Hello,

We are a university hail research group. After a storm our field teams survey damaged orchards and roofs, and we want our own electric multirotor camera drone for it, 40 a year for ourselves and partner stations. We rebuild our equipment often, so students must be able to repair it.

The payload is 1.2 kg, including housings. It comprises a thermal camera core (44 mm cube, lens reaching 54 mm ahead of its centre) with a 54 x 84 mm recorder, and an action camera in its 66 x 50 x 30 mm case with standard 3 mm fingers and M5 thumbscrew. The action camera must look from 30 degrees up to straight down and stay level through 30 degrees of roll either way. The thermal camera looks ahead with a clear view, and its housing should also go on an ordinary 1/4-20 tripod. The pilot must be able to see either picture live.

We own six-cell 22.2 V, 10 Ah packs, 75 x 170 x 48 mm and 1.35 kg. We need nine minutes' hover on four fifths of one.

Take-off mass may be 8 kg at most, with full thrust at least twice the weight. Ready to fly, it must stand within 1.25 m square and 450 mm high. For the car it must come apart without tools into pieces no longer than 700 mm. If one motor stops, it must still come down level and under control. It must hold position by satellite and survive a level touchdown at 1 m/s. We fly in dry weather only.

Please aim for 5,000 euros each in parts and work, without the cameras.

Our workshop mills, turns, welds, bends sheet, prints plastics, and cuts by laser and router. Local firms cast, mould, forge, plate, anodise, heat-treat and make circuit boards for us.

**Design reasoning**

**What one pack allows**

Four fifths of the pack is 0.8 x 222 = 178 Wh. Nine minutes from that leaves about 1.2 kW for the hover, and this limit bites before the 8 kg does.

The 1.25 m square decides the rotor layout. I take 406 mm propellers. Eight in a flat ring, 420 mm apart, need more than 1.4 m. Six in a flat ring just fit, at 1,246 mm, and would need about 18% less ideal power than four stacked pairs. But a six that loses one rotor has no margin left to hold level and heading together, and it has six arms to unpack. So I choose four arms in an X with two rotors on each, motors at radius 490. That is a 693 mm square of axes and 1,099 mm over the discs.

Four discs have 0.518 m² of area. At 6.4 kg the ideal power is 62.8^1.5 / √(2 x 1.225 x 0.518) = 442 W. With about 37% overall efficiency that makes 1.2 kW, so 6.4 kg is my working mass.

I estimate 22 N of full thrust per rotor, 176 N in all. If one motor stops at 8 kg, its partner must hold a quarter of the weight, 19.6 N, which it can. All upper rotors turn one way and all lower ones the other, so the remaining three pairs can shift thrust between layers and cancel the yaw.

In the hover the 1.2 kW leaves each motor at most 150 W, at about 4,100 rpm. At 80% efficiency that is at most 120 / 429 = 0.28 N m, against 0.35 rated. At the hover's efficiency full thrust takes 1.2 x (176 / 62.8)^1.5 = 5.6 kW at 6,800 rpm, so 560 / 712 = 0.79 N m each. The peak of 0.6 allows only 16.7 N, and twice the weight at 8 kg needs 19.6 N from each rotor. On the larger propellers called for below that takes 0.79 x 19.6 / 22 x 520 / 406 = 0.90 N m, so a stronger, slower and heavier motor must reach it. A rotor left alone is free of its partner's wash: 19.6 N takes 19.6^1.5 / √(2 x 1.225 x 0.1295) / 0.37 = 416 W, so at about 6,000 rpm 333 / 628 = 0.53 N m, within the peak. On the larger propellers it is 0.53 x 520 / 406 = 0.68 N m, which only the new motor can give. The propeller turns with the bell of an outrunner, so there is no reducer. Two 5 x 11 x 5 bearings carry the shaft. Each upper rotor's thrust hangs on one shaft clip, so an M2.5 screw and washer in the shaft's end back it up: if the clip is lost, the rotor rises 2 mm and is caught.

**Arms that come off by hand**

For strength I put 45 N on every motor, twice full thrust, so 90 N on an arm. The arm is 13/16 inch aluminium tube with a 1 mm wall. At the clamp, radius 143, the moment is 90 x 347 = 31.2 N m. The section modulus is 289 mm³, so the stress is 108 MPa, well below 6061-T6's yield of about 276. Carbon tube would save about 24 g an arm. Under the price aim I keep aluminium, which is sawn from stock and which students can replace.

A folding joint would put a hinge and moving wires in the most loaded place. Instead the tube slides through a split clamp into a root block at radius 100. A dowel in the block meets a slot in the tube's end and sets both angle and radius. Two thumb nuts close the clamp. At full thrust the clamp is pushed up by 44 x 390 / 43 = 399 N, less than the 500 N that the two nuts give at 250 N each. The arms called for below, 20 mm longer, raise the tube's stress to 114 MPa and this push to 420 N, which both still hold.

The hub is two 1.9 mm 7075 plates, 26 mm apart, with the blocks between them. Flat plates cut by laser need no tooling. A cast hub would need a pattern and machining for 40 a year, and each change to the equipment would alter it.

At the tip, two milled pod halves squeeze the tube and carry one motor each. The speed controllers lie inside, behind vent slots, so the phase wires are short. Four supply wires and two signal leads run through the tube. Slack in the pod lets it be opened, and every controller has plugs. A keyhole behind each motor passes its plug, so a motor changes without soldering.

**Propellers a student can alter**

Moulded propellers need a tool for each hand, spread over 160 a year of each. I rout them from beech instead: a new pitch is then a new cutting path. Wood shrinks, so a disc spring under the nut keeps the hub clamped, at about 650 N, and three dowels carry the torque. The turned adapter has three screws into the bell.

**Two cameras and a compass**

The action camera sits at the nose. Roll turns about an axis at arm height, tilt about a crossing axis 220 mm ahead of the hub's centre, each driven directly by a gimbal motor. Geared servos would be cheaper but bring backlash into the picture. The cradle is about 290 g, so the tilt motor's 0.05 N m can hold it 17 mm out of balance. Roll carries about 535 g, and its 0.1 N m allows 19 mm. A brass weight on the yoke offsets the tilt motor.

The gimbal stands on a carrier plate that floats between four pairs of silicone bushes. Posts pass through the plate and end in washers, so a torn bush can't drop the camera. The battery sits under the hub, where a padded stop at its front end sets it far enough aft to balance the nose.

The thermal core and recorder go in a length of 2 3/4 inch square tube on top. They are screwed to an aluminium sled that takes their heat to the shell. A thread in the sled itself would begin 3.2 mm inside the shell, where a tripod screw 5.5 mm long catches less than two turns. So two steel bushes, screwed into the sled from below, bring the 1/4-20 thread to within 1.2 mm of the shell's outer face. The same threads hold the box to its deck. The bushes have a slot for a screwdriver, and come out before the sled does.

The satellite receiver and compass stand on a mast, 133 mm above the top plate, away from the heavy currents. A flat and a set screw keep the compass from turning.

**Current and landing**

Eight motors at 25 A make 200 A at the peak. Twice the weight at 8 kg, 157 N, stays within that only on the larger propellers called for below: 1.2 x (157 / 62.8)^1.5 x 406 / 520 = 3.7 kW, or 167 A. A power board between the plates feeds four 60 A arm plugs with 50 A each, and makes 12 V and 5 V. The flight board stands on rubber dampers above it, under a window in the top plate.

The legs are 3/8 inch 7075 tube leaning out 25 degrees. The feet stand at radius 242, and the lower blades come in only to 287, or to 250 once they grow. At 8 kg and 1 m/s each leg takes 1 J. It springs at about 40 N/mm, so the foot force is √(2 x 40 x 1,000) = 283 N. Its lever is 91 mm and the modulus 70 mm³: about 367 MPa, which 7075 bears and 6061 would not.

**Putting it together**

Motors are built first, then pod halves, then arms with their looms. The bottom plate takes boards, root blocks, saddles and leg sockets before the top plate closes the hub. Legs, gimbal, tray, top box and mast follow. The arms slide in and are plugged through the hub's open flanks. Propellers go on next, and the battery goes in last. A bent leg comes off with one bolt.

**Against the brief**

- Size: met, 1,099 mm square and 406 mm high. With the larger propellers and longer arms it is 1,241 mm square.
- Breaking down: met. Two thumb nuts and two plugs free each arm, about 605 mm long with its blades in line, or 681 mm once both grow. The hub with its legs is about 500 mm across the feet.
- Mass: 6.4 kg is the working estimate. The aluminium pieces may bring it to 7.0, and the new motors, propellers, arms and fuses may take it to 7.4 at most, for the hover's sake. All three lie under 8 kg, but 7.4 by less than a tenth on estimates, so the pieces' masses have to be added up before release; to be weighed.
- Payload of 1.2 kg: within that mass; to be tested in flight.
- Hover: 8.9 minutes at 1.2 kW, just short of nine. At 7.0 kg the power rises to about 1.37 kW and the time falls to 7.8 minutes, a clear miss. This is the main weakness; to be tested. The propellers must grow to 520 mm, on arms 20 mm longer that keep them off the gimbal. Then 7.4 kg takes 1.2 x (7.4 / 6.4)^1.5 x 406 / 520 = 1.16 kW, or 9.2 minutes, so the new motors, propellers, arms and fuses together may add only 0.4 kg; to be weighed and flown. That margin of 2% rests on a guessed efficiency, so nine minutes aren't shown until a new pair's power is measured on a stand.
- Thrust: 2.1 times the weight by estimate but 1.9 at 7.0 kg, a miss until the stronger motors are in, with the motors at their peak torque; to be tested.
- One motor stopped: the thrust is there, at about 0.53 N m even at 8 kg, but the larger propellers take 0.68 and so need the new motors; the control is to be tested. The survivor runs near its peak torque, so the pilot must land at once.
- Camera angles: met. The stops lie about 10 degrees beyond each range.
- Thermal view: missed with the action camera level, which hides roughly a quarter of the field. Choosing the thermal picture therefore tilts that camera straight down, and the field is clear while the drone is level. At 30 degrees of roll the case's edge rises from 15 to 35 mm above the arms' plane, so how much higher the core must sit has to be worked out from its field angle. The group must also be asked whether the two cameras may take turns at looking ahead.
- Either picture live: met, through a two-input transmitter, one at a time.
- Tripod: met. With the deck off, an ordinary screw 5.5 mm long catches 4.3 mm of the bush's thread, and 4.3 / 1.27 is 3.4 turns.
- Position hold: to be tested.
- Touchdown at 1 m/s: met by calculation. Above about 1.3 m/s at 8 kg the legs bend.
- Dry weather: met. The vents are open and only shields protect the bearings, so rain is excluded.
- Price: not costed, so the 5,000 euros stay open until parts and work are priced, before release. Stock tube, flat plates and routed propellers serve it.

I also accept that the battery plug is the only isolator. The arm feeds have no fuses, so a short could start a fire: each controller needs its own fuse near the arm plug. Their place has still to be worked out. A fuse board 10 mm long behind the plug would leave 10 mm to the arm's tube, and the plug needs 8 of them to come free, which is too tight for the stiff wires.

The fuses, the stronger motors, the 520 mm propellers, the longer arms and the higher thermal core aren't in the model that follows, and they hold up its release. First a motor has to be found that reaches 0.90 N m, is rated for the hover's 0.28 x 7.4 / 6.4 x 520 / 406 = 0.41 N m, where the present one has 0.35, and, together with the propellers, arms and fuses, adds no more than 0.4 kg. The propellers can't go ahead of it: with one motor stopped they take 0.68 N m, and the present motors give 0.6.

design.py (build123d, millimetres) builds the pieces and their assembly, and ends with product, the parts list, where each made piece names the folder of its shop programs. Its other words: bodies: what moves as one, the first standing still; joins: how the copies of a body hold; joints: a tree, each at 0 in the pose drawn; cables: drawn only; order: each copy with the way it comes from, and how far; show: about six seconds of the product at work; yearly: how many are made in a year; spec: the ratings, loads, sizes and flows of such a product; drives: what moves each axis; tools: tool points with their payload; balances: it walks, flies, swims or balances. Part 1 of 3:

FILE: design.py
"""Coaxial X8 camera drone: four arms, eight rotors, a ribbed camera box on top and a two-axis gimbal at the nose."""

import math
from functools import cache

from build123d import *


# ---------------------------------------------------------------- sizes
# Layout. The nose points to -y. Heights on the airframe count from the plane of the arms' axes.
ARM_Z = 250
MOTOR_R = 490
ARM_ANGLES = (-45, 45, 135, 225)  # front right, rear right, rear left, front left
UPPER_BLADES = (4, 55, 84, -26)
LOWER_BLADES = (6, 49, 90, -34)
SHEET = 2
HUB_SHEET = 1.9
CLEAR_M25, CLEAR_M3 = 2.7, 3.2
PITCHES = {2.5: 0.45, 3: 0.5, 5: 0.8, 6: 1, 6.35: 1.27, 10: 1}
LEAD_IN = 0.3
PRESS, PIN_PRESS, SQUEEZE = 0.03, 0.02, 0.6  # interference of a shaft and of a dowel in a reamed seat, and of a rubber bush or plug in its hole
WAVE = 0.5  # a wave washer, pressed flat
KEY_D = 3  # the dowels that key each arm's tube to the hub and to its pod
BOND, BEARING_BOND = 0.04, 0.02  # play of a seat that is bonded with retaining compound

# Propeller, 16 x 5.5 inch: radius, chord, thickness, blade angle, sweep, fullness, taper to the trailing edge
PROP_HUB, PROP_BORE = 13, 6.1
PROP_UNBALANCE, BELL_UNBALANCE = 1, 0.5  # g mm that balancing may leave: 0.5 and 0.25 N at full speed
BLADE = (
    (0, 26, 14.6, 0, 0, 4, 0), (8, 24, 14.4, 0, 0, 4, 0), (17, 22, 12, 7, 0, 3.2, 0.05), (30, 24, 8.2, 16, 0, 2.6, 0.3),
    (50, 31, 5.6, 16, -1, 2.4, 0.5), (80, 35, 4.5, 14, -2, 2.4, 0.5), (115, 33, 3.8, 11, -2, 2.4, 0.5), (150, 28, 3.2, 8.5, -1, 2.4, 0.45),
    (178, 21, 2.7, 7, -1, 2.4, 0.4), (195, 14, 2.3, 6.5, -1, 2.4, 0.3), (203, 8, 2.1, 6, -1, 2.4, 0.2))

# Motor. Heights count from the face of the pod.
BASE_D, BASE_H = 41, 5
PILOT_D, PILOT_H = 14, 1.5
MOTOR_PCD = 25  # standard outrunner base, four M3 on a 25 circle
BASE_VENT_D, BASE_VENT_R, LEAD_HOLE, LEAD_BORE = 6.5, 14, 9.5, 8.2  # three for cooling air, one for the phase wires
TUBE_D, TUBE_TOP, TUBE_BORE, TUBE_COLLAR = 14, 23, 9.6, 17  # bearing tube
SHAFT_D, BEARING_D, BEARING_W, BEARING_RING = 5, 11, 5, 6.9  # 685 bearings
STACK_D, STACK_Z, STACK_H, TEETH, TOOTH_W, COIL_END = 35, 8, 13, 12, 3, 2
MAGNETS, MAGNET_BORE, MAGNET_Z, MAGNET_H = 14, 35.8, 7.5, 14
CAN_D, CAN_BORE, CAN_Z, CAN_TOP = 42, 39.4, 5.5, 26
BELL_Z, BELL_RIM, BELL_TOP, BELL_FLAT = 24, 27, 31, 22
WINDOWS, WINDOW_IN, WINDOW_OUT, SPOKE_W = 6, 11.5, 18, 3.5
SHAFT_END, SHAFT_TOP = -4.5, 37.5
RING_D, RING_H = 6.8, 1
CLIP_Z, CLIP_T, CLIP_GROOVE = -PILOT_H - RING_H, 0.7, 4  # DIN 6799 size 4
END_PLAY = 0.05  # of the rotor, set by a feeler under the bell as it is pressed on
END_D, END_WASHER, END_THREAD = 6, 0.5, 6.3  # an M2.5 screw and its washer in the shaft's end back up the clip
LOCK_Z, LOCK_W, LOCK_GROOVE = 34.6, 3.15, 4.2  # groove for the set screw
ADAPTER_D, ADAPTER_PCD, ADAPTER_FLANGE, ADAPTER_SLOT = 20, 15, 3, 6.35
PROP_SEAT, STUD_D, STUD_TOP, STUD_THREAD = 42, 6, 65, 10  # standard M6 propeller stud
DRIVE_PCD, DRIVE_D, DRIVE_L, DRIVE_HOLE = 13, 2.5, 8, 2.7  # three dowels turn the propeller
WASHER_D, WASHER_H = 15, 2
DISC_D, DISC_BORE, DISC_T, DISC_FITTED = 12.5, 6.2, 0.7, 0.78  # DIN 2093 A 12.5 disc spring, 1 high when free and 650 N as fitted
SPINNER_Z = PROP_SEAT + PROP_HUB + WASHER_H + DISC_FITTED
SPINNER_D, SPINNER_H, SPINNER_THREAD, TOMMY_D, TOMMY_Z = 12.5, 18, 9, 2, 15
SPINNER_CORE = 11.5  # the thread's core hole ends 1 short of the tommy hole
SPOT_D, SPOT_ACROSS = 3.175, 6  # a spot face at each mouth of the tommy hole, so that its drill starts square

# Motor pod: two halves that clamp the arm. x runs outward along the arm from the motor's axis.
POD_R, POD_NOSE, POD_H, POD_END, POD_END_W, POD_CORNER, POD_EDGE = 31, 4, 17.5, -68, 44, 5, 0.6
POD_WALL, POD_FLOOR, POD_ROOM, POD_FILLET, POD_BOSS = 1.6, 3, -45, 2.6, 8
POD_GAP, POD_GAP_END = 0.5, 14  # the halves meet at the round end only, so the screws squeeze the tube
POD_RIM_R, POD_RIM_ANGLE = 26.5, 40
POD_CLAMP_SCREWS = [(x, y) for x in (-63, -50) for y in (-15, 15)]
POD_RIM_SCREWS = [(POD_NOSE + POD_RIM_R * math.cos(math.radians(a)), POD_RIM_R * math.sin(math.radians(a))) for a in (-POD_RIM_ANGLE, POD_RIM_ANGLE)]
POD_SCREWS = POD_CLAMP_SCREWS + POD_RIM_SCREWS
POD_THREAD = 9.5
POD_KEY_X, POD_KEY_L, POD_KEY_HOLE = -57, 8, 3.03  # flush with the pod's underside, the key ends within the tube's wall, clear of the wires
VENTS, VENT_PITCH, VENT_W, VENT_L = 4, 5, 2.8, 22
ESC_X, ESC_L, ESC_W, ESC_HOLES, ESC_BOSS_D, ESC_BOSS_H, ESC_THREAD = -31, 40, 25, 33, 6, 5, 5.2
VENT_X = ESC_X - VENT_PITCH / 2
FLUTES, FLUTE_L, FLUTE_DEPTH = 3, 14, 1  # the row of vents runs on over the upper half's saddle as blind grooves
FLUTE_XS = [VENT_X - ((VENTS + 1) / 2 + k) * VENT_PITCH for k in range(FLUTES)]
ESC_PLUGS_X, ESC_PLUGS_Y, ESC_PLUG_H, ESC_SOCKET_L, ESC_PLUG_L, ESC_NOSE = 16.5, 7.3, 5.2, 8, 11, 5  # side by side under the controller's outer edge
PHASE_PLUG_W, PHASE_PITCH, FEED_PLUG_W, FEED_PITCH = 13, 3.5, 14, 5  # Amass MR30, and XT30 with two signal pins
PLUG_SLOT = 6  # joins the phase wires' hole to the pilot's as a keyhole, so that a motor goes on and comes off with its plug
PCB = 1.6

ARM_D, ARM_WALL, ARM_ROOT, ARM_TIP = 20.637, 1, 90, 443
BUSH_BORE, BUSH_FLANGE, BUSH_L = 16.4, 1.2, 13  # keeps the tube's edges off the wires and lets the feed plugs pass
KEY_SLOT = 3.1  # in the tube's root: its flanks set the motors upright, and its end sets their radius

# Hub
HUB_GAP = 26
HUB_TOP = HUB_GAP / 2 + HUB_SHEET
FLANK_CENTRE, FLANK_R, LOBE_END, LOBE_W, LOBE_CORNER = 200, 121, 151, 40, 4
ROOT_R, CLAMP_R, CLAMP_BOLTS = 100, 143, 29  # an arm slides through its split clamp into a root block, and two thumb nuts close the clamp
CLAMP_STATIONS = (ROOT_R, CLAMP_R)
CLAMP_W, CLAMP_T, CLAMP_GAP, MOUTH = 38, 10, 0.6, 1.2  # the mouths' chamfer is twice what the loose upper half can drop
ROOT_W, ROOT_L, ROOT_BORE, ROOT_THREAD = 39, 14, 20.75, 8.5
ROOT_KEY_R, ROOT_KEY_L = 97, 10  # flush with the block's side, the key ends within the tube's wall
NOTCH_W, NOTCH_Y, NOTCH_CORNER = 48, -63, 9  # room for the roll motor
BAY_W, BAY_L = 74, 76  # window over the flight board, with room to draw its plugs all round
POSTS = [(x, y) for y in (0, 72) for x in (-43, 43)]
SPACER_D, SPACER_THREAD, DECK_RISE = 7, 10, 7
KNOB_D, KNOB_STEM, KNOB_H, KNOB_HEAD, KNOB_THREAD = 11, 7, 16, 3.5, 8.5
STACK_HOLES = 45  # standard flight board pattern, M3 on a 45 square
BOARD_RISE, POWER_T, DAMPER_D, DAMPER_H, DAMPER_THREAD = 3.6, 2, 8, 15, 3
POWER_Z = -HUB_GAP / 2 + BOARD_RISE
FLIGHT_Z = POWER_Z + POWER_T + DAMPER_H
POWER_W, POWER_LOBE, POWER_LOBE_W, POWER_TAIL, POWER_TAIL_W = 66, 54, 22, 50, 50
FLIGHT_W, FLIGHT_PLUGS, POWER_PLUGS, LEAD_Y = 53, 9, 10, 38  # sockets either side of the boards' middles, holes for the battery's leads
VOLTS, ARM_AMPS = 22.2, 50
XT60_R, XT60_L, XT60_W, XT60_H, XT60_NOSE = 37, 17, 15.6, 8.2, 7  # Amass XT60 pair
XT60_PINS, XT60_PITCH, XT60_HOLE = 38.6, 7.2, 2.7  # Amass XT60PW-F, its face flush with the board's lobe
SIGNAL_R, SIGNAL_SIDE, SIGNAL_L, SIGNAL_W, SIGNAL_H = 64, 17, 16, 7, 5  # each arm's signal plug, beside its XT60 and reached from the hub's open flank
INLET_Y, INLET_L, INLET_W, INLET_H, INLET_SCREWS, POLE_PITCH = 70, 18, 26, 13, 36, 13  # 8 mm anti-spark pair

LEG_D, LEG_WALL, LEG_LEAN, LEG_ROOT = 9.525, 1.7, 25, 136
SOCKET_FLANGE, SOCKET_WEB, SOCKET_L, SOCKET_DEPTH, SOCKET_BORE, SOCKET_BOLT = 4.5, 16, 36, 25, 9.6, 11
FOOT_D, FOOT_BORE, FOOT_L = 13.5, 9.2, 22
FOOT_CENTRE = (ARM_Z - HUB_TOP - FOOT_D / 2) / math.cos(math.radians(LEG_LEAN))
LEG_L = round(FOOT_CENTRE - (SOCKET_L - SOCKET_DEPTH))

# Battery, slid aft to balance the gimbal
PACK_W, PACK_L, PACK_H, PACK_Y, POST_L = 75, 170, 48, 73, 55
TRAY_T = 3
TRAY_Z = -HUB_TOP - POST_L - TRAY_T
PAD_W, PAD_L, PAD_T, PAD_X = 12, 150, 1.5, 28.5
STRAP_W, STRAP_T, PACK_STRAPS = 20, 1.2, (38, 120)
FENCE_Y = PACK_Y - PACK_L / 2 - PAD_T
FENCE, FENCE_WALL, FENCE_L, FENCE_SCREWS, FENCE_SCREW_Y = 12.7, 1.6, 50, 34, 8  # a padded length of 1/2 inch angle that the pack is pushed up to
STOP_PAD_W, STOP_PAD_L = 15, 54  # it laps over the angle's edges
AERIALS_Y, AERIAL_FOOT, AERIAL_D, AERIAL_L = 141, (24, 12, 8), 3.2, 70  # the receiver's two aerials, under the tray's tail

# Top box. Its own frame lies on the shell's axis.
DECK_Z = HUB_TOP + DECK_RISE
BOX, BOX_WALL, BOX_FRONT, BOX_REAR = 69.85, 3.175, -56, 146  # 2 3/4 inch square tube
BOX_Z = DECK_Z + SHEET + BOX / 2
GROOVE_W, GROOVE_DEPTH, RIB_PITCH, TOP_GROOVES, SIDE_GROOVES = 4, 1.8, 8, 7, 5
BOX_BEVEL = 2.5
CAP_T, CAP_CORNER, SPIGOT_L, SPIGOT_PLAY, CAP_POCKET = 3, 3, 8, 0.4, (46, 58)
CAP_SCREW_Z = 23
HOOD, HOOD_L, OPENING, OPENING_CORNER, PANE = 54, 5, 40, 10, 44
TRIPOD_D, TRIPOD_CLEAR, TRIPOD_YS = 6.35, 6.6, (-36, 60)  # standard 1/4-20 camera thread
SLED_W, SLED_T, SLED_FRONT, SLED_REAR = 44, 6.35, -45, 125
SLED_Z = -BOX / 2 + BOX_WALL
TRIPOD_BUSH_D, TRIPOD_BUSH_IN, TRIPOD_BUSH_SLOT = 10, 0.2, 1  # M10 x 1 outside; it ends just within the shell's outer face
TRIPOD_BUSH_L = BOX_WALL + SLED_T - TRIPOD_BUSH_IN
CORE_Y, CORE_SCREWS, RECORDER_Y, RECORDER_SCREWS = 2, 30, 82, (34, 72)
CORE_RISE = 5  # as high as the window allows: the whole field clears the action camera once that looks straight down
GLANDS, GLAND_D = [(-13, -12), (13, 18)], 7
TONGUE_W, TONGUE_Y, BOX_STRAP_Y = 40, -92, 102

# Antenna mast, on the root block of the rear right arm
MAST_D, MAST_L, MAST_SOCKET_D, MAST_SOCKET_H, MAST_SEAT = 4, 118, 10.5, 28, 13
MAST_OUT, MAST_SIDE, MAST_FOOT, MAST_FLAT = 9, -6, 3, 0.5  # two screws and a flat keep the compass from turning
MAST_CAP_D, MAST_CAP_H, ANTENNA_D, ANTENNA_H = 18, 9, 48, 8

# Gimbal. Roll runs along y and tilt along x, both in the plane of the arms.
TILT_Y, YOKE_BACK, YOKE_X, YOKE_R, YOKE_BAND, YOKE_GAP = -220, -94, 98, 84, 16, 18
YOKE_TOP = YOKE_GAP / 2 + HUB_SHEET
ROLL_RANGE, TILT_RANGE, ROLL_STOP, TILT_OVERRUN = 30, (-30, 90), 40, 7  # the controller's ranges; stops beyond them spare the leads when the power is off
TILT_STOP_R, TILT_STOP_D, TILT_STOP_L, TILT_GROOVE_W, TILT_GROOVE_DEPTH = 6.2, 2.5, 20, 3.175, 3  # a dowel in a curved groove
WEIGHT_D, WEIGHT_Y = 15.875, -193  # balances the tilt motor about the roll axis
BEND_X, BEND_Y = YOKE_X - YOKE_R, YOKE_BACK - YOKE_BAND / 2 - YOKE_R  # centre of the yoke's right bend
TIP_L, TIP_SCREWS, ROLL_BLOCK_W, ROLL_BLOCK_SCREWS, YOKE_SPACER_ANGLE = 36, 27, 36, 28, 45
ROLL_D, ROLL_L, ROLL_BORE, ROLL_BASE, ROLL_PCD, ROLL_ROTOR_HOLES = 40, 18, 7, 4, 25, 12  # 3506 gimbal motor
TILT_D, TILT_L, TILT_BASE, TILT_HOLES, PIVOT_D, PIVOT_FLAT = 28, 26, 5, 16, 4, 0.5  # 2212 gimbal motor
PIVOT_BEARING_D, PIVOT_BEARING_W, PIVOT_RING, PIVOT_CLEAR = 9, 4, 5.6, 7.4  # 684 bearing
BRACKET_W, BRACKET_T, BRACKET_BORE, BRACKET_SCREWS, BRACKET_THREAD = 36, 6, 14, 24, 7.5
BRACKET_Y, TILT_PLUG_Y = YOKE_BACK + ROLL_L, -195
# The carrier floats between four pairs of silicone bushes, on posts that pass through it. The gimbal's weight presses the lower ones
# in front and the upper ones behind; none is ever pulled, and a washer under each post catches it
CUSHION_D, CUSHION_H, CUSHION_NECK, CUSHION_PRELOAD = 14, 10, 9, 0.6
CUSHION_POST_D, CUSHION_THREAD, CUSHION_WASHER = 6, 7.5, 1.5
CUSHIONS = [(side * x, y) for x, y in ((34, -74), (57, 50)) for side in (-1, 1)]
CARRIER_T, CARRIER_EYE, CARRIER_REAR, RAIL_W, TONGUE_REACH = 3.42, 8, -26, 12, 8
CARRIER_TOP = -HUB_TOP - CUSHION_H
CARRIER_Z = CARRIER_TOP - CARRIER_T
CUSHION_POST_L = 2 * CUSHION_H + CARRIER_T
CONTROL_Y, CONTROL_HOLES = -44, (36, 22)
CHEEK_X, CHEEK_GAP, CHEEK_W, CRADLE_DROP = 77, 10, 22, 47
HUB_BOLTS, LUG_BOLTS, LUG_RISE = 14, 10, 12.5
CROSS_D, CROSS_WALL = 15.875, 1
CROSS_L = 2 * CHEEK_X + CHEEK_GAP + 2 * SHEET
COLLAR_R, EAR_L, EAR_H, SLIT, PINCH_Y = 11, 17, 13, 2, 13.5
CAMERA_X, FINGER_Z, FINGER_R, FINGER_T = 11, -13, 7.5, 3  # standard action camera fingers, 3 thick, M5 thumbscrew
CASE_W, CASE_H, CASE_L, CASE_Z, LENS_X = 66, 50, 30, 23, 11
MOUNT_L, MOUNT_X, MOUNT_KNOB_X, MOUNT_KNOB_DROP = 54, 5, 26, 14
MOUNT_WAIST_X, MOUNT_WAIST_L, MOUNT_WAIST_R = -6, 14, 9.5
VIDEO_DROP, VIDEO_PLUG, VIDEO_TONGUE = 8, (12, 12, 8), (6, 7, 3)  # standard mini-USB plug, through an opening in the case's side

ON_FLOOR = (Align.CENTER, Align.CENTER, Align.MIN)
HANGING = (Align.CENTER, Align.CENTER, Align.MAX)


# ---------------------------------------------------------------- shared sketches
def polar(r, degrees):
    return r * math.cos(math.radians(degrees)), r * math.sin(math.radians(degrees))


def turned(x, y, degrees):
    c, s = polar(1, degrees)
    return x * c - y * s, x * s + y * c


def grid(width, length, x=0, y=0):
    return [(x + u * width / 2, y + v * length / 2) for v in (-1, 1) for u in (-1, 1)]


def circle_of(diameter, count, start=0):
    return [polar(diameter / 2, start + 360 * k / count) for k in range(count)]


def band(*circles):
    """The face inside a band that is led anticlockwise round circles (x, y, r). A negative r makes a hollow."""
    pairs = list(zip(circles, circles[1:] + circles[:1]))
    normals = [math.atan2(b[1] - a[1], b[0] - a[0]) - math.acos((a[2] - b[2]) / math.dist(a[:2], b[:2])) for a, b in pairs]
    on = lambda c, angle: Vector(c[0] + c[2] * math.cos(angle), c[1] + c[2] * math.sin(angle))
    edges = []
    for k, (a, b) in enumerate(pairs):
        come, go = normals[k - 1], normals[k]
        sweep = (go - come) % math.tau if a[2] > 0 else -((come - go) % math.tau)
        edges += [Edge.make_three_point_arc(on(a, come), on(a, come + sweep / 2), on(a, go)), Edge.make_line(on(a, go), on(b, go))]
    return Face(Wire(edges))


def both_sides(*right):
    """Circles up the right side of an outline, and their mirror images down the left."""
    return (*right, *((-x, y, r) for x, y, r in reversed(right) if x))


def corners(sketch):
    """The vertices at which a sketch's outline has a kink."""
    def way(edge, vertex):
        return edge.tangent_at(0 if (edge @ 0 - Vector(vertex)).length < 1e-5 else 1)
    meeting = [(v, [e for e in sketch.edges() if any(v.is_same(w) for w in e.vertices())]) for v in sketch.vertices()]
    return [v for v, es in meeting if len(es) == 2 and way(es[0], v).cross(way(es[1], v)).length > 0.01]


def half_section(*points):
    """The section (radius, z) of a round piece."""
    with BuildSketch(Plane.XZ) as section:
        Polygon(*points, align=None)
    return section.sketch


def tapped_section(d, depth, core_depth=None):
    """A blind thread that goes down from z = 0, with its core hole three pitches deeper unless its depth is given."""
    core, floor = (d - PITCHES[d]) / 2, core_depth or depth + 3 * PITCHES[d]
    return half_section((0, 0), (d / 2, 0), (d / 2, -depth), (core, -depth), (core, -floor), (0, -floor - 0.6 * core))


@cache
def tapped_hole(d, depth, core_depth=None):
    with BuildPart() as hole:
        revolve(tapped_section(d, depth, core_depth))
    return hole.part


def facing(point, normal):
    """A place whose z points along the normal."""
    return Plane(origin=point, z_dir=normal).location


# ---------------------------------------------------------------- standard parts
@cache
def make_cap_screw(d, length):
    head, key = {2.5: (4.5, 2), 3: (5.5, 2.5)}[d]
    with BuildPart() as screw:
        revolve(half_section((0, -length), (0.38 * d, -length), (d / 2, 0.12 * d - length), (d / 2, 0), (head / 2, 0), (head / 2, 0.9 * d), (head / 2 - 0.08 * d, d), (0, d)))
        with BuildSketch(Plane.XY.offset(d)):
            RegularPolygon(key / 2, 6, major_radius=False)
        extrude(amount=-0.55 * d, mode=Mode.SUBTRACT)
    return screw.part


@cache
def make_button_screw(d, length):
    head, high, key = {2.5: (4.7, 1.4, 1.5), 3: (5.7, 1.65, 2), 6.35: (11.1, 3.4, 4)}[d]
    with BuildPart() as screw:
        with BuildSketch(Plane.XZ):
            with BuildLine():
                Polyline((0.65 * key, high), (0, high), (0, -length), (0.38 * d, -length), (d / 2, 0.12 * d - length), (d / 2, 0), (head / 2, 0), (head / 2, 0.15 * high))
                RadiusArc((head / 2, 0.15 * high), (0.65 * key, high), -0.6 * head)
            make_face()
        revolve()
        with BuildSketch(Plane.XY.offset(high)):
            RegularPolygon(key / 2, 6, major_radius=False)
        extrude(amount=-0.6 * high, mode=Mode.SUBTRACT)
    return screw.part


@cache
def make_set_screw(length):
    with BuildPart() as screw:
        revolve(half_section((0, -length), (1.15, -length), (1.5, 0.36 - length), (1.5, 0), (0, 0)))
        with BuildSketch():
            RegularPolygon(0.75, 6, major_radius=False)
        extrude(amount=-0.4 * length, mode=Mode.SUBTRACT)
    return screw.part


@cache
def make_lock_nut(d):
    flats, body, high = {2.5: (5, 2, 2.75), 3: (5.5, 2.4, 4)}[d]
    with BuildPart() as nut:
        with BuildSketch():
            RegularPolygon(flats / 2, 6, major_radius=False)
        extrude(amount=body)
        with Locations((0, 0, body)):
            Cone(0.47 * flats, 0.4 * flats, high - body, align=ON_FLOOR)
        Hole(d / 2)
    return nut.part


@cache
def make_sleeve(outside, bore, length):
    """A plain ring: a bearing's race, a washer or a spacer."""
    with BuildPart() as sleeve:
        Cylinder(outside / 2, length, align=ON_FLOOR)
        Hole(bore / 2)
    return sleeve.part


@cache
def make_dowel(d, length):
    with BuildPart() as dowel:
        Cylinder(d / 2, length, align=ON_FLOOR)
        chamfer(dowel.edges().filter_by(GeomType.CIRCLE), 0.2)
    return dowel.part


@cache
def make_cable_tie(bundle):
    """Drawn tight on a lead behind its grommet, so that a pull doesn't reach the plug"""
    with BuildPart() as tie:
        with BuildSketch():
            Circle(bundle / 2 + 1)
            with Locations((bundle / 2 + 2, 0)):
                Rectangle(4, 4)
            Circle(bundle / 2, mode=Mode.SUBTRACT)
        extrude(amount=-2.5)
    return tie.part


@cache
def make_outer_race(outside, inner_ring, width):
    """The outer ring of a ball bearing, with its balls behind two shields."""
    r, shield, lip = outside / 2, inner_ring / 2 + 0.05, outside / 2 - 0.8
    with BuildPart() as race:
        revolve(half_section((lip, 0), (r, 0), (r, width), (lip, width), (lip, width - 0.3), (shield, width - 0.3), (shield, 0.3), (lip, 0.3)))
    return race.part


@cache
def make_e_clip():
    with BuildPart() as clip:
        with BuildSketch():
            Circle(4.5)
            Circle(CLIP_GROOVE / 2, mode=Mode.SUBTRACT)
            Polygon((0, -1.65), (2, -1.65), (5, -2.1), (5, 2.1), (2, 1.65), (0, 1.65), align=None, mode=Mode.SUBTRACT)
        extrude(amount=CLIP_T)
    return clip.part


@cache
def make_bobbin(d, high):
    """A rubber damper with a short M3 insert in each end"""
    with BuildPart() as bobbin:
        revolve(half_section((1.5, 0), (d / 2, 0), (d / 2, 1.5), (d / 2 - 0.8, high / 2), (d / 2, high - 1.5), (d / 2, high), (1.5, high),
                             (1.5, high - DAMPER_THREAD), (0, high - DAMPER_THREAD), (0, DAMPER_THREAD), (1.5, DAMPER_THREAD)))
    return bobbin.part


@cache
def make_gimbal_damper():
    """A silicone bush at its free height; its neck, below z = 0, lines half of the carrier's hole"""
    r, neck, bore, high = CUSHION_D / 2, CUSHION_NECK / 2, CUSHION_POST_D / 2, CUSHION_H + CUSHION_PRELOAD
    with BuildPart() as bush:
        revolve(half_section((bore, -CARRIER_T / 2), (neck, -CARRIER_T / 2), (neck, 0), (r, 0), (r, high - 1), (r - 1, high), (bore, high)))
    return bush.part


@cache
def make_disc_spring():
    """As fitted: it keeps the hub clamped when the wood dries and shrinks"""
    rise = DISC_FITTED - DISC_T
    with BuildPart() as disc:
        revolve(half_section((DISC_BORE / 2, rise), (DISC_D / 2, 0), (DISC_D / 2, DISC_T), (DISC_BORE / 2, DISC_FITTED)))
    return disc.part


@cache
def make_battery_post():
    """A hexagon standoff, M3 stud above and M3 thread below"""
    with BuildPart() as post:
        with BuildSketch():
            RegularPolygon(3, 6, major_radius=False)
        extrude(amount=-POST_L)
        Cylinder(1.5, 8, align=ON_FLOOR)
        with Locations((0, 0, -POST_L)):
            Cylinder(1.5, 8, align=ON_FLOOR, mode=Mode.SUBTRACT)
    return post.part


@cache
def make_strap(width, height, corner):
    """A hook-and-loop strap, closed round a bundle."""
    with BuildPart() as strap:
        with BuildSketch(Plane.XZ):
            RectangleRounded(width + 2 * STRAP_T, height + 2 * STRAP_T, corner + STRAP_T)
            RectangleRounded(width, height, corner, mode=Mode.SUBTRACT)
        extrude(amount=STRAP_W / 2, both=True)
    return strap.part


@cache
def make_grommet():
    with BuildPart() as grommet:
        r = GLAND_D / 2
        revolve(half_section((2.2, -1.5), (r + 1.5, -1.5), (r + 1.5, 0), (r, 0), (r, CAP_T), (r + 1.5, CAP_T), (r + 1.5, CAP_T + 1.5), (2.2, CAP_T + 1.5)))
    return grommet.part


@cache
def make_bush(hole, bore, length):
    """A rubber bush that keeps a hole's edge off the wires"""
    r, bore, flange = (hole + SQUEEZE) / 2, bore / 2, hole / 2 + 0.8
    with BuildPart() as bush:
        revolve(half_section((bore, 0), (bore, -length), (r - 0.5, -length), (r, 1 - length), (r, 0), (flange, 0), (flange, BUSH_FLANGE), (bore, BUSH_FLANGE)))
    return bush.part


@cache
def make_root_sleeve():
    """Lines the slotted end of an arm; its tapered nose stands out of the tube and passes the key"""
    hole, bore = ARM_D / 2 - ARM_WALL, BUSH_BORE / 2
    r = hole + SQUEEZE / 2
    with BuildPart() as sleeve:
        revolve(half_section((bore, -BUSH_L), (r - 0.5, -BUSH_L), (r, 1 - BUSH_L), (r, -1), (hole, 0), (hole - 0.5, BUSH_FLANGE), (bore, BUSH_FLANGE)))
    return sleeve.part


@cache
def make_tube_cap():
    r = (CROSS_D - 2 * CROSS_WALL + SQUEEZE) / 2
    with BuildPart() as cap:
        revolve(half_section((0, 0), (r - 1.2, 0), (r - 1.2, -8), (r - 0.4, -8), (r, -7), (r, 0), (CROSS_D / 2, 0), (CROSS_D / 2 - 1, 1.5), (0, 1.5)))
    return cap.part


@cache
def make_foot():
    with BuildPart() as foot:
        Sphere(FOOT_D / 2)
        Cone(FOOT_D / 2, FOOT_D / 2 - 0.6, FOOT_L, align=ON_FLOOR)
        with Locations((0, 0, FOOT_CENTRE - (SOCKET_L - SOCKET_DEPTH) - LEG_L)):
            Cylinder(FOOT_BORE / 2, 2 * FOOT_L, align=ON_FLOOR, mode=Mode.SUBTRACT)
    return foot.part


# ---------------------------------------------------------------- rotor
DRIVE_PINS = circle_of(DRIVE_PCD, 3, 60)


def blade_section(r, chord, thick, angle, sweep, full, taper):
    """An aerofoil across the blade at x = r, with its leading edge toward +y."""
    def place(u, v):
        y, z = turned(u * chord / 2, thick * (v / 2 * (1 + taper * u) + 0.6 * taper * (0.5 - u * u)), angle)
        return Vector(r, y + sweep, z)
    ring = [place(*(math.copysign(abs(round(w, 9)) ** (2 / full), w) for w in polar(1, 15 * k))) for k in range(24)]
    nose, tail, pinch = (ring[1] - ring[-1]) / 2, (ring[13] - ring[11]) / 2, (ring[12] * 2 - ring[11] - ring[13]) * taper / 2
    sides = [(ring[:13], [nose, tail + pinch]), (ring[12:] + ring[:1], [tail - pinch, nose])]
    return Face(Wire([Edge.make_spline(points, ends, parameters=list(range(13)), scale=False) for points, ends in sides]))


@cache
def make_upper_propeller():
    """Turns anticlockwise, seen from its nut, and pulls toward it. Both hands are balanced on their bore, to PROP_UNBALANCE."""
    with BuildPart() as blade:
        loft([blade_section(*row) for row in BLADE])
        Box(3 * BLADE[-1][0], 100, PROP_HUB, mode=Mode.INTERSECT)
    with BuildPart() as propeller:
        with PolarLocations(0, 2):
            add(blade.part)
        Hole(PROP_BORE / 2)
        with Locations(*DRIVE_PINS):
            Hole(DRIVE_HOLE / 2)
    return propeller.part


@cache
def make_lower_propeller():
    """The other hand: it hangs under its motor and pushes toward it, cambered face up."""
    with BuildPart() as propeller:
        mirror(make_upper_propeller(), Plane.XY)
    return propeller.part


BASE_VENTS = circle_of(2 * BASE_VENT_R, 4)[1:]


@cache
def make_motor_base():
    seat, bore, pilot, tube, r, c = (BEARING_D + BEARING_BOND) / 2, TUBE_BORE / 2, PILOT_D / 2, (TUBE_D - BOND) / 2, BASE_D / 2, LEAD_IN
    low, high = BEARING_W - PILOT_H, TUBE_TOP - BEARING_W
    with BuildPart() as base:
        revolve(half_section(
            (seat + c, -PILOT_H), (pilot - c, -PILOT_H), (pilot, c - PILOT_H), (pilot, 0), (r - c, 0), (r, c), (r, BASE_H - c), (r - c, BASE_H),
            (TUBE_COLLAR / 2, BASE_H), (TUBE_COLLAR / 2, STACK_Z), (tube, STACK_Z), (tube, TUBE_TOP - c), (tube - c, TUBE_TOP),
            (seat + c, TUBE_TOP), (seat, TUBE_TOP - c), (seat, high), (bore, high), (bore, low), (seat, low), (seat, c - PILOT_H)))
        with Locations(*circle_of(MOTOR_PCD, 4, 45)):
            Hole(1.5)
        with Locations(*BASE_VENTS):
            Hole(BASE_VENT_D / 2)
        with Locations((BASE_VENT_R, 0)):
            Hole(LEAD_HOLE / 2)
    return base.part


@cache
def make_stator():
    """Twelve laminated teeth under an insulating coat"""
    with BuildPart() as stator:
        with BuildSketch(Plane.XY.offset(STACK_Z)):
            Circle(STACK_D / 2)
            Circle(STACK_D / 2 - 1.2, mode=Mode.SUBTRACT)
            with PolarLocations(STACK_D / 2, TEETH, start_angle=180 / TEETH):
                Rectangle(4, 1.8, mode=Mode.SUBTRACT)
            with PolarLocations((TUBE_D + STACK_D) / 4, TEETH):
                Rectangle((STACK_D - TUBE_D) / 2 - 1, TOOTH_W)
            Circle(TUBE_D / 2 + 2.2)
            Circle(TUBE_D / 2, mode=Mode.SUBTRACT)
        extrude(amount=STACK_H)
    return stator.part


@cache
def make_winding():
    """Three phases of enamelled copper, a coil on each tooth, laced together underneath"""
    inner, outer, middle = TUBE_D / 2 + 2.6, STACK_D / 2 - 1.9, STACK_Z + STACK_H / 2
    with BuildPart() as coil:
        for r in (inner, outer):
            with BuildSketch(Plane((r, 0, middle), x_dir=(0, 1, 0), z_dir=(1, 0, 0))):
                RectangleRounded(0.5 * r, STACK_H + 2 * COIL_END, 1.9)
        loft()
        with Locations((0, 0, middle)):
            Box(STACK_D, TOOTH_W, STACK_H, mode=Mode.SUBTRACT)
    with BuildPart() as winding:
        with PolarLocations(0, TEETH):
            add(coil.part)
        low = STACK_Z - COIL_END
        revolve(half_section((inner - 0.6, low + 0.4), (inner + 0.9, low + 0.4), (inner + 0.9, low + 1.6), (inner - 0.6, low + 1.6)))
    return winding.part


@cache
def make_magnet_ring():
    """Fourteen curved magnets of alternating polarity in their spacing cage"""
    with BuildPart() as ring:
        with BuildSketch(Plane.XY.offset(MAGNET_Z)):
            Circle((CAN_BORE - BOND) / 2)
            Circle(MAGNET_BORE / 2, mode=Mode.SUBTRACT)
        extrude(amount=BELL_Z - MAGNET_Z)
        with Locations((0, 0, MAGNET_Z)), PolarLocations(CAN_BORE / 2, MAGNETS):
            Box(6, 1.6, MAGNET_H, align=ON_FLOOR, mode=Mode.SUBTRACT)
    return ring.part


@cache
def make_flux_ring():
    r, bore, c = CAN_D / 2, CAN_BORE / 2, LEAD_IN
    with BuildPart() as ring:
        revolve(half_section((bore, CAN_Z), (r, CAN_Z), (r, CAN_TOP), (bore + c, CAN_TOP), (bore, CAN_TOP - c)))
    return ring.part


@cache
def make_bell():
    bore, spigot, r, c = (SHAFT_D - PRESS) / 2, (CAN_BORE - BOND) / 2, CAN_D / 2, LEAD_IN
    with BuildPart() as bell:
        revolve(half_section(
            (bore, TUBE_TOP), (RING_D / 2, TUBE_TOP), (RING_D / 2, BELL_Z), (spigot - c, BELL_Z), (spigot, BELL_Z + c), (spigot, CAN_TOP),
            (r, CAN_TOP), (r, BELL_RIM), (BELL_FLAT / 2, BELL_TOP), (bore + c, BELL_TOP), (bore, BELL_TOP - c)))
        with BuildSketch(Plane.XY.offset(BELL_Z)) as windows:
            Circle(WINDOW_OUT)
            Circle(WINDOW_IN, mode=Mode.SUBTRACT)
            with PolarLocations(WINDOW_OUT / 2 + 1, WINDOWS):
                Rectangle(WINDOW_OUT, SPOKE_W, mode=Mode.SUBTRACT)
            fillet(corners(windows.sketch_local), 1.8)
        extrude(amount=BELL_TOP - BELL_Z, mode=Mode.SUBTRACT)
        with Locations(*circle_of(ADAPTER_PCD, 3)):
            Cylinder(1.5, BELL_TOP, align=ON_FLOOR, mode=Mode.SUBTRACT)
    return bell.part


@cache
def make_motor_shaft():
    r, c = SHAFT_D / 2, LEAD_IN
    with BuildPart() as shaft:
        revolve(half_section((0, SHAFT_END), (r - c, SHAFT_END), (r, SHAFT_END + c), (r, SHAFT_TOP - c), (r - c, SHAFT_TOP), (0, SHAFT_TOP)))
        for root, top, width in ((CLIP_GROOVE, CLIP_Z, CLIP_T + 0.05), (LOCK_GROOVE, LOCK_Z + LOCK_W / 2, LOCK_W)):
            revolve(half_section((root / 2, top - width), (r, top - width), (r, top), (root / 2, top)), mode=Mode.SUBTRACT)
        with Locations(Pos(0, 0, SHAFT_END) * Rot(180, 0, 0)):
            add(tapped_hole(2.5, END_THREAD), mode=Mode.SUBTRACT)
    return shaft.part


@cache
def make_brass_ring():
    """Takes the upper motor's thrust from the clip to the bearing's inner ring"""
    return make_sleeve(RING_D, SHAFT_D + 0.1, RING_H)


LOCK_WAY = Vector(*polar(1, 60))


@cache
def make_adapter():
    r, stud, bore, c, floor = ADAPTER_D / 2, STUD_D / 2, (SHAFT_D + 0.02) / 2, LEAD_IN, SHAFT_TOP + 1
    with BuildPart() as adapter:
        revolve(half_section(
            (0, floor + 1.5), (bore, floor), (bore, BELL_TOP + c), (bore + c, BELL_TOP), (r, BELL_TOP), (r, PROP_SEAT - c), (r - c, PROP_SEAT),
            (stud, PROP_SEAT), (stud, STUD_TOP - 0.7), (stud - 0.7, STUD_TOP), (0, STUD_TOP)))
        with BuildSketch(Plane.XY.offset(BELL_TOP + ADAPTER_FLANGE)):
            with PolarLocations(ADAPTER_PCD / 2 + 3, 3):
                SlotCenterToCenter(6, ADAPTER_SLOT)
        extrude(amount=PROP_SEAT - BELL_TOP, mode=Mode.SUBTRACT)
        with Locations(*circle_of(ADAPTER_PCD, 3)):
            Cylinder(CLEAR_M3 / 2, PROP_SEAT, align=ON_FLOOR, mode=Mode.SUBTRACT)
        with Locations(facing((0, 0, LOCK_Z), LOCK_WAY)):
            Cylinder(1.5, ADAPTER_D, align=ON_FLOOR, mode=Mode.SUBTRACT)
        with Locations(*((x, y, PROP_SEAT) for x, y in DRIVE_PINS)):
            add(revolved_bore((DRIVE_D - PIN_PRESS) / 2, DRIVE_L / 2 + 0.5), mode=Mode.SUBTRACT)
    return adapter.part


@cache
def make_prop_washer():
    r, bore = WASHER_D / 2, (STUD_D + 0.2) / 2
    with BuildPart() as washer:
        revolve(half_section((bore, 0), (r, 0), (r, WASHER_H - 0.8), (r - 0.8, WASHER_H), (bore, WASHER_H)))
    return washer.part


@cache
def make_spinner_nut():
    """Tightened to 1 N m on its disc spring by a pin through its nose, with thread locker. The dowels, not the nut, turn the propeller."""
    r = SPINNER_D / 2
    with BuildPart() as nut:
        with BuildSketch(Plane.XZ):
            with BuildLine():
                Polyline((1.5, SPINNER_H), (0, SPINNER_H), (0, 0), (r, 0), (r, 7))
                TangentArc((r, 7), (1.5, SPINNER_H), tangent=(0, 1))
            make_face()
        revolve()
        with Locations(Rot(180, 0, 0)):
            add(tapped_hole(STUD_D, SPINNER_THREAD, SPINNER_CORE), mode=Mode.SUBTRACT)
        with Locations(*(facing((0, side * SPOT_ACROSS / 2, TOMMY_Z), (0, side, 0)) for side in (-1, 1))):
            Cylinder(SPOT_D / 2, r, align=ON_FLOOR, mode=Mode.SUBTRACT)
        with Locations((0, 0, TOMMY_Z)):
            Cylinder(TOMMY_D / 2, SPINNER_D, rotation=(90, 0, 0), mode=Mode.SUBTRACT)
    return nut.part


# ---------------------------------------------------------------- arm
def pod_outline(inset=0):
    x, y = POD_END + POD_CORNER, POD_END_W / 2 - POD_CORNER
    return band((POD_NOSE, 0, POD_R - inset), (x, y, POD_CORNER - inset), (x, -y, POD_CORNER - inset))


@cache
def pod_half():
    """A tray that is open toward z = 0, with the motor on its floor and a saddle for the arm."""
    floor = POD_H - POD_FLOOR
    with BuildPart() as pod:
        extrude(pod_outline(), POD_H, dir=(0, 0, 1))
        chamfer(pod.faces().sort_by(Axis.Z)[-1].edges(), POD_EDGE)
        with BuildSketch() as room:
            add(pod_outline(POD_WALL))
            with Locations((POD_ROOM, 0)):
                Rectangle(POD_R, 2 * POD_R, align=(Align.MAX, Align.CENTER), mode=Mode.SUBTRACT)
            with Locations(*POD_RIM_SCREWS):
                Circle(POD_BOSS / 2, mode=Mode.SUBTRACT)
            fillet(corners(room.sketch_local), POD_FILLET)
        extrude(amount=floor, mode=Mode.SUBTRACT)
        with Locations((ESC_X, -ESC_HOLES / 2, floor), (ESC_X, ESC_HOLES / 2, floor)):
            Cylinder(ESC_BOSS_D / 2, ESC_BOSS_H, align=HANGING)
        with Locations(*(Pos(ESC_X, y, floor - ESC_BOSS_H) * Rot(180, 0, 0) for y in (-ESC_HOLES / 2, ESC_HOLES / 2))):
            add(tapped_hole(2.5, ESC_THREAD), mode=Mode.SUBTRACT)
        with BuildSketch(Plane.YZ.offset(POD_ROOM)):
            Circle(ARM_D / 2)
        extrude(amount=POD_END - POD_ROOM, mode=Mode.SUBTRACT)
        with Locations((POD_GAP_END, 0)):
            Box(4 * POD_R, 3 * POD_R, POD_GAP, align=(Align.MAX, Align.CENTER, Align.CENTER), mode=Mode.SUBTRACT)
        with BuildSketch(Plane.XY.offset(floor)):
            Circle(PILOT_D / 2 + 0.1)
            with Locations(*circle_of(MOTOR_PCD, 4, 45)):
                Circle(CLEAR_M3 / 2)
            with Locations(*BASE_VENTS):
                Circle(BASE_VENT_D / 2)
            with Locations((BASE_VENT_R, 0)):
                Circle(LEAD_HOLE / 2)
            Rectangle(BASE_VENT_R, PLUG_SLOT, align=(Align.MIN, Align.CENTER))
            with Locations((VENT_X, 0)), GridLocations(VENT_PITCH, 0, VENTS, 1):
                SlotOverall(VENT_L, VENT_W, rotation=90)
        extrude(amount=POD_FLOOR, mode=Mode.SUBTRACT)
    return pod.part


@cache
def make_upper_pod():
    with BuildPart() as pod:
        add(pod_half())
        with Locations(*POD_SCREWS):
            Hole(CLEAR_M3 / 2)
        with BuildSketch(Plane.XY.offset(POD_H)), Locations(*((x, 0) for x in FLUTE_XS)):
            SlotOverall(FLUTE_L, VENT_W, rotation=90)
        extrude(amount=-FLUTE_DEPTH, mode=Mode.SUBTRACT)
    return pod.part


@cache
def make_lower_pod():
    with BuildPart() as pod:
        add(pod_half())
        with Locations(*(Pos(x, y) * Rot(180, 0, 0) for x, y in POD_SCREWS)):
            add(tapped_hole(3, POD_THREAD), mode=Mode.SUBTRACT)
        with Locations((POD_KEY_X, 0, POD_H)):
            CounterSinkHole((KEY_D - PIN_PRESS) / 2, KEY_D / 2 + LEAD_IN, POD_H, 90)
    return pod.part


@cache
def make_speed_controller():
    """Transistors under a finned plate toward the vents; processor, capacitors and two keyed sockets on the other side"""
    with BuildPart() as esc:
        Box(ESC_W, ESC_L, PCB, align=HANGING)
        with GridLocations(8, 8, 2, 3):
            Box(6, 5, 1, align=ON_FLOOR)
        with Locations((0, 0, 1)):
            Box(20, 25, 1, align=ON_FLOOR)
            with GridLocations(VENT_PITCH, 0, 4, 1):
                Box(1.2, 25, 3.4, align=ON_FLOOR)
        with Locations((2, 0, -PCB)):
            Box(6, 6, 1, align=HANGING)
        with Locations((1, -10.8, -PCB - 3), (1, 10.8, -PCB - 3)):
            Cylinder(3.15, 14, rotation=(0, 90, 0))
        for side, width in ((1, PHASE_PLUG_W), (-1, FEED_PLUG_W)):
            with Locations((ESC_PLUGS_X, side * ESC_PLUGS_Y, -PCB - ESC_PLUG_H / 2)):
                add(make_power_socket(ESC_SOCKET_L, width, ESC_PLUG_H, ESC_NOSE))
        with GridLocations(0, ESC_HOLES, 1, 2):
            Hole(CLEAR_M25 / 2)
    return esc.part


@cache
def make_arm_tube():
    with BuildPart() as tube:
        with BuildSketch(Plane.YZ.offset(ARM_ROOT)):
            Circle(ARM_D / 2)
            Circle(ARM_D / 2 - ARM_WALL, mode=Mode.SUBTRACT)
        extrude(amount=ARM_TIP - ARM_ROOT)
        with Locations((MOTOR_R + POD_KEY_X, 0)):
            Cylinder(POD_KEY_HOLE / 2, ARM_D, align=HANGING, mode=Mode.SUBTRACT)
        with BuildSketch(Plane.XZ):
            SlotCenterPoint((ARM_ROOT, 0), (ROOT_KEY_R, 0), KEY_SLOT)
        extrude(amount=-ARM_D, mode=Mode.SUBTRACT)
    return tube.part


# ---------------------------------------------------------------- hub
CLAMP_HOLES = [turned(r, side * CLAMP_BOLTS / 2, a) for a in ARM_ANGLES for r in CLAMP_STATIONS for side in (-1, 1)]
INLET_HOLES = [(side * INLET_SCREWS / 2, INLET_Y) for side in (-1, 1)]


@cache
def hub_outline():
    """An X with hollow flanks, notched at the nose, with the holes that both plates share."""
    x, y = LOBE_END - LOBE_CORNER, LOBE_W / 2 - LOBE_CORNER
    circles = [c for a in ARM_ANGLES for c in ((*turned(x, -y, a), LOBE_CORNER), (*turned(x, y, a), LOBE_CORNER), (*polar(FLANK_CENTRE, a + 45), -FLANK_R))]
    with BuildSketch() as outline:
        add(band(*circles))
        with Locations((0, NOTCH_Y)):
            Rectangle(NOTCH_W, NOTCH_W, align=(Align.CENTER, Align.MAX), mode=Mode.SUBTRACT)
        fillet([v for v in corners(outline.sketch_local) if abs(v.Y - NOTCH_Y) < 0.01], NOTCH_CORNER)
        fillet(corners(outline.sketch_local), 3)
        with Locations(*CLAMP_HOLES, *POSTS):
            Circle(CLEAR_M3 / 2, mode=Mode.SUBTRACT)
    return outline.sketch


def make_top_plate():
    with BuildPart() as plate:
        extrude(hub_outline(), HUB_SHEET, dir=(0, 0, 1))
        with BuildSketch():
            RectangleRounded(BAY_W, BAY_L, 6)
            with PolarLocations(sum(CLAMP_STATIONS) / 2, 4, start_angle=45):
                SlotOverall(24, 12)
            with Locations(*grid(122, 60)):
                SlotOverall(20, 6, rotation=90)
            with Locations((0, 54)):
                SlotOverall(44, 16)
        extrude(amount=HUB_SHEET, mode=Mode.SUBTRACT)
    return plate.part


def make_bottom_plate():
    with BuildPart() as plate:
        extrude(hub_outline(), HUB_SHEET, dir=(0, 0, 1))
        with BuildSketch():
            with Locations(*grid(STACK_HOLES, STACK_HOLES), *CUSHIONS, *INLET_HOLES):
                Circle(CLEAR_M3 / 2)
            with Locations((0, CONTROL_Y), (0, -CONTROL_Y)):
                SlotOverall(22, 12)
            with PolarLocations(sum(CLAMP_STATIONS) / 2, 4, start_angle=45):
                SlotOverall(24, 12)
            with GridLocations(122, 0, 2, 1):
                SlotOverall(36, 16, rotation=90)
            Circle(18)
        extrude(amount=HUB_SHEET, mode=Mode.SUBTRACT)
    return plate.part


def arm_way(bore, length):
    """A bore along z for the arm, with a lead-in at both mouths."""
    r, end = bore / 2, length / 2
    return half_section((0, -end), (r + MOUTH, -end), (r, MOUTH - end), (r, end - MOUTH), (r + MOUTH, end), (0, end))


def clamp_half(hole):
    """Half of a split clamp, with the tube's axis along z."""
    with BuildPart() as clamp:
        with BuildSketch():
            with Locations((0, (HUB_GAP + CLAMP_GAP) / 4)):
                RectangleRounded(CLAMP_W, (HUB_GAP - CLAMP_GAP) / 2, 1)
        extrude(amount=CLAMP_T / 2, both=True)
        revolve(arm_way(ARM_D, CLAMP_T), mode=Mode.SUBTRACT)
        with Locations(Plane.XZ), GridLocations(CLAMP_BOLTS, 0, 2, 1):
            Hole(hole / 2)
    return clamp.part


@cache
def make_arm_clamp():
    """The upper half, which slides on the two bolts."""
    return clamp_half(CLEAR_M3)


@cache
def make_arm_saddle():
    """The lower half. It is tapped, so the bolts hold the leg's socket by themselves and stand as studs for the thumb nuts."""
    return clamp_half(3)


@cache
def make_root_block():
    """Screwed to both plates, it is a sliding seat for the arm's end and carries its key. The tube's axis is along z."""
    with BuildPart() as block:
        with BuildSketch():
            RectangleRounded(ROOT_W, HUB_GAP, 1)
        extrude(amount=ROOT_L / 2, both=True)
        revolve(arm_way(ROOT_BORE, ROOT_L), mode=Mode.SUBTRACT)
        with Locations(*(facing((x, y, 0), (0, y, 0)) for x, y in grid(CLAMP_BOLTS, HUB_GAP))):
            add(tapped_hole(3, ROOT_THREAD), mode=Mode.SUBTRACT)
        with Locations(facing((ROOT_W / 2, 0, ROOT_KEY_R - ROOT_R), (1, 0, 0))):
            add(revolved_bore((KEY_D - PIN_PRESS) / 2, ROOT_W / 2), mode=Mode.SUBTRACT)
    return block.part


@cache
def make_thumb_nut():
    stem, r, neck = KNOB_STEM / 2, KNOB_D / 2, KNOB_H - KNOB_HEAD
    with BuildPart() as knob:
        revolve(half_section((0, 0), (stem, 0), (stem, neck - 3), (r, neck), (r, KNOB_H - 0.5), (r - 0.5, KNOB_H), (0, KNOB_H)))
        with Locations(Rot(180, 0, 0)):
            add(tapped_hole(3, KNOB_THREAD), mode=Mode.SUBTRACT)
    return knob.part


def standoff(d, length, thread):
    """A round post with a blind M3 thread in each end."""
    with BuildPart() as post:
        Cylinder(d / 2, length, align=ON_FLOOR)
        with Locations(Pos(0, 0, length), Rot(180, 0, 0)):
            add(tapped_hole(3, thread), mode=Mode.SUBTRACT)
    return post.part


@cache
def make_hub_spacer():
    return standoff(SPACER_D, HUB_GAP, SPACER_THREAD)


@cache
def make_deck_spacer():
    return make_sleeve(SPACER_D, CLEAR_M3, DECK_RISE)


@cache
def make_board_spacer():
    return make_sleeve(SPACER_D, CLEAR_M3, BOARD_RISE)

def along_leg(s, across=0):
    """A point (radius, height) of the leg socket: s down the leg from the bottom plate, and across it, outward."""
    out, up = turned(across, -s, LEG_LEAN)
    return LEG_ROOT + out, up


LEG_WAY = Vector(along_leg(1)[0] - LEG_ROOT, 0, along_leg(1)[1])


@cache
def make_leg_socket():
    """A flange that is bolted to the arm's root block and saddle, and a web that carries the leg."""
    inner, outer, half = CLAMP_STATIONS[0] - 5, LOBE_END - 1, SOCKET_WEB / 2
    heel, toe = along_leg(SOCKET_L, -half), along_leg(SOCKET_L, half)
    knee = along_leg((outer - along_leg(0, half)[0]) / LEG_WAY.X, half)
    with BuildPart() as socket:
        with BuildSketch(Plane.XZ) as web:
            Polygon((inner, 0), (inner, -SOCKET_FLANGE - 1), (heel[0] - 18, -SOCKET_FLANGE - 7), heel, toe, knee, (outer, 0), align=None)
            fillet(web.vertices().filter_by(lambda v: abs(v.X - heel[0] + 18) < 0.01), 12)
            fillet(web.vertices().filter_by(lambda v: math.dist((v.X, v.Y), knee) < 0.01), 8)
        extrude(amount=half, both=True)
        with Locations(((inner + outer) / 2, 0)):
            Box(outer - inner, CLAMP_W, SOCKET_FLANGE, align=HANGING)
        with Locations(*((r, side * CLAMP_BOLTS / 2) for r in CLAMP_STATIONS for side in (-1, 1))):
            Hole(CLEAR_M3 / 2)
        with Locations(facing(Vector(LEG_ROOT, 0, 0) + LEG_WAY * SOCKET_L, LEG_WAY)):
            r = SOCKET_BORE / 2
            add(revolved_bore(r, SOCKET_DEPTH), mode=Mode.SUBTRACT)
        with Locations(facing(Vector(LEG_ROOT, 0, 0) + LEG_WAY * (SOCKET_L - SOCKET_BOLT), (0, 1, 0))):
            Hole(CLEAR_M3 / 2)
    return socket.part


def revolved_bore(r, depth):
    """A drilled hole that goes down from z = 0, with a lead-in and the drill's point."""
    with BuildPart() as bore:
        revolve(half_section((0, 0), (r + LEAD_IN, 0), (r, -LEAD_IN), (r, -depth), (0, -depth - 0.6 * r)))
    return bore.part


@cache
def make_leg():
    with BuildPart() as leg:
        Cylinder(LEG_D / 2, LEG_L, align=HANGING)
        Hole(LEG_D / 2 - LEG_WALL)
        with Locations(facing((0, 0, SOCKET_BOLT - SOCKET_DEPTH), (0, 1, 0))):
            Hole(CLEAR_M3 / 2)
    return leg.part


def ears(edge):
    """Circles for the right side of a plate that reaches out from x = edge to the two posts."""
    return [c for x, y in POSTS if x > 0 for c in ((edge + 6, y - 13, -6), (x, y, 6), (edge + 6, y + 13, -6))]


FENCE_HOLES = [(side * FENCE_SCREWS / 2, FENCE_Y - FENCE_SCREW_Y) for side in (-1, 1)]


def make_battery_tray():
    edge, front, rear = PACK_W / 2, FENCE_Y - FENCE - 1, PACK_Y + PACK_L / 2 - 8
    with BuildPart() as tray:
        with BuildSketch():
            add(band(*both_sides((edge - 4, front + 4, 4), *ears(edge), (edge - 6, rear - 6, 6))))
            with Locations(*POSTS, *FENCE_HOLES):
                Circle(CLEAR_M3 / 2, mode=Mode.SUBTRACT)
            with Locations((0, (front + rear) / 2)), GridLocations(0, 52, 1, 3):
                RectangleRounded(44, 36, 8, mode=Mode.SUBTRACT)
        extrude(amount=TRAY_T, dir=(0, 0, 1))
    return tray.part


def make_battery_stop():
    """Sets the pack's place, and keeps it off the gimbal's carrier"""
    with BuildPart() as stop:
        with BuildSketch(Plane.YZ):
            Polygon((0, 0), (FENCE, 0), (FENCE, FENCE_WALL), (FENCE_WALL, FENCE_WALL), (FENCE_WALL, FENCE), (0, FENCE), align=None)
        extrude(amount=FENCE_L / 2, both=True)
        with Locations((0, FENCE_SCREW_Y)), GridLocations(FENCE_SCREWS, 0, 2, 1):
            Hole(CLEAR_M3 / 2)
    return stop.part


@cache
def make_battery_pad(width, length):
    """Keeps the pack from sliding under its straps, and off the metal of its stop"""
    with BuildPart() as pad:
        Box(width, length, PAD_T, align=ON_FLOOR)
    return pad.part


def make_battery():
    """Six pouch cells in shrink film"""
    with BuildPart() as pack:
        Box(PACK_W, PACK_L, PACK_H, align=ON_FLOOR)
        fillet(pack.edges(), 3)
    return pack.part


# ---------------------------------------------------------------- electrics
def make_power_board():
    with BuildPart() as board:
        with BuildSketch() as outline:
            Rectangle(POWER_W, POWER_W)
            with PolarLocations(POWER_LOBE / 2, 4, start_angle=45):
                Rectangle(POWER_LOBE, POWER_LOBE_W)
            with Locations((0, POWER_TAIL / 2)):
                Rectangle(POWER_TAIL_W, POWER_TAIL)
            fillet(corners(outline.sketch_local), 1)
            with GridLocations(STACK_HOLES, STACK_HOLES, 2, 2):
                Circle(CLEAR_M3 / 2, mode=Mode.SUBTRACT)
            with PolarLocations(XT60_PINS, 4, start_angle=45), GridLocations(0, XT60_PITCH, 1, 2):
                Circle(XT60_HOLE / 2, mode=Mode.SUBTRACT)
        extrude(amount=POWER_T)
    return board.part


def make_flight_board():
    with BuildPart() as board:
        with BuildSketch():
            RectangleRounded(FLIGHT_W, FLIGHT_W, 4)
            with GridLocations(STACK_HOLES, STACK_HOLES, 2, 2):
                Circle(CLEAR_M3 / 2, mode=Mode.SUBTRACT)
        extrude(amount=PCB)
    return board.part


def keyed_nose(width, height):
    """The section of a plug that fits one way only: two corners are cut off."""
    with BuildSketch(Plane.YZ) as section:
        Rectangle(width, height)
        chamfer(section.vertices().group_by(Axis.X)[-1], height / 3)
    return section.sketch


@cache
def make_power_socket(length, width, height, nose, lugs=0):
    """Its body lies behind x = 0 and its keyed nose in front."""
    with BuildPart() as socket:
        Box(length, width, height, align=(Align.MAX, Align.CENTER, Align.CENTER))
        extrude(keyed_nose(width - 2, height - 2), nose)
        if lugs:
            with BuildSketch(Plane.XY.offset(-height / 2)):
                with Locations((-length / 2, 0)):
                    SlotCenterToCenter(lugs, 8, rotation=90)
                    with GridLocations(0, lugs, 1, 2):
                        Circle(1.5, mode=Mode.SUBTRACT)
            extrude(amount=6)
    return socket.part


@cache
def make_power_plug(length, width, height, nose):
    with BuildPart() as plug:
        Box(length, width, height, align=(Align.MIN, Align.CENTER, Align.CENTER))
        extrude(keyed_nose(width - 2 - PRESS, height - 2 - PRESS), nose, mode=Mode.SUBTRACT)
        with Locations((length - 4, 0, height / 2), (length - 4, 0, -height / 2)):
            Box(4, width - 5, 1, mode=Mode.SUBTRACT)
    return plug.part


def make_receiver():
    with BuildPart() as receiver:
        Box(33, 47, 15, align=ON_FLOOR)
        fillet(receiver.edges().filter_by(Axis.Z), 2)
        with Locations((0, 17, 15)):
            Box(27, 8, 6, align=HANGING, mode=Mode.SUBTRACT)
    return receiver.part


def make_aerials():
    """Two aerials in guide tubes, square to each other and pointing down, away from all metal."""
    with BuildPart() as aerials:
        Box(*AERIAL_FOOT, align=HANGING)
        with Locations(*(facing((side * AERIAL_D, 0, -AERIAL_FOOT[2] / 2), (side, 0, -1)) for side in (-1, 1))):
            Cylinder(AERIAL_D / 2, AERIAL_L, align=ON_FLOOR)
    return aerials.part


def make_video_transmitter():
    with BuildPart() as sender:
        Box(23, 40, 12, align=ON_FLOOR)
        with Locations((0, -3, 12)), GridLocations(4, 0, 5, 1):
            Box(2, 30, 3, align=HANGING, mode=Mode.SUBTRACT)
        with Locations((6, 16, 12)):
            Cylinder(3.2, 20, align=ON_FLOOR)
    return sender.part


def carrier_board(width, length, holes, rise, post):
    """A bought board on four tapped posts; z = 0 is under the posts."""
    with BuildPart() as board:
        with Locations((0, 0, rise)):
            Box(width, length, PCB, align=ON_FLOOR)
        with GridLocations(*holes, 2, 2):
            Cylinder(post, rise, align=ON_FLOOR)
            Hole(post / 2)
    return board.part
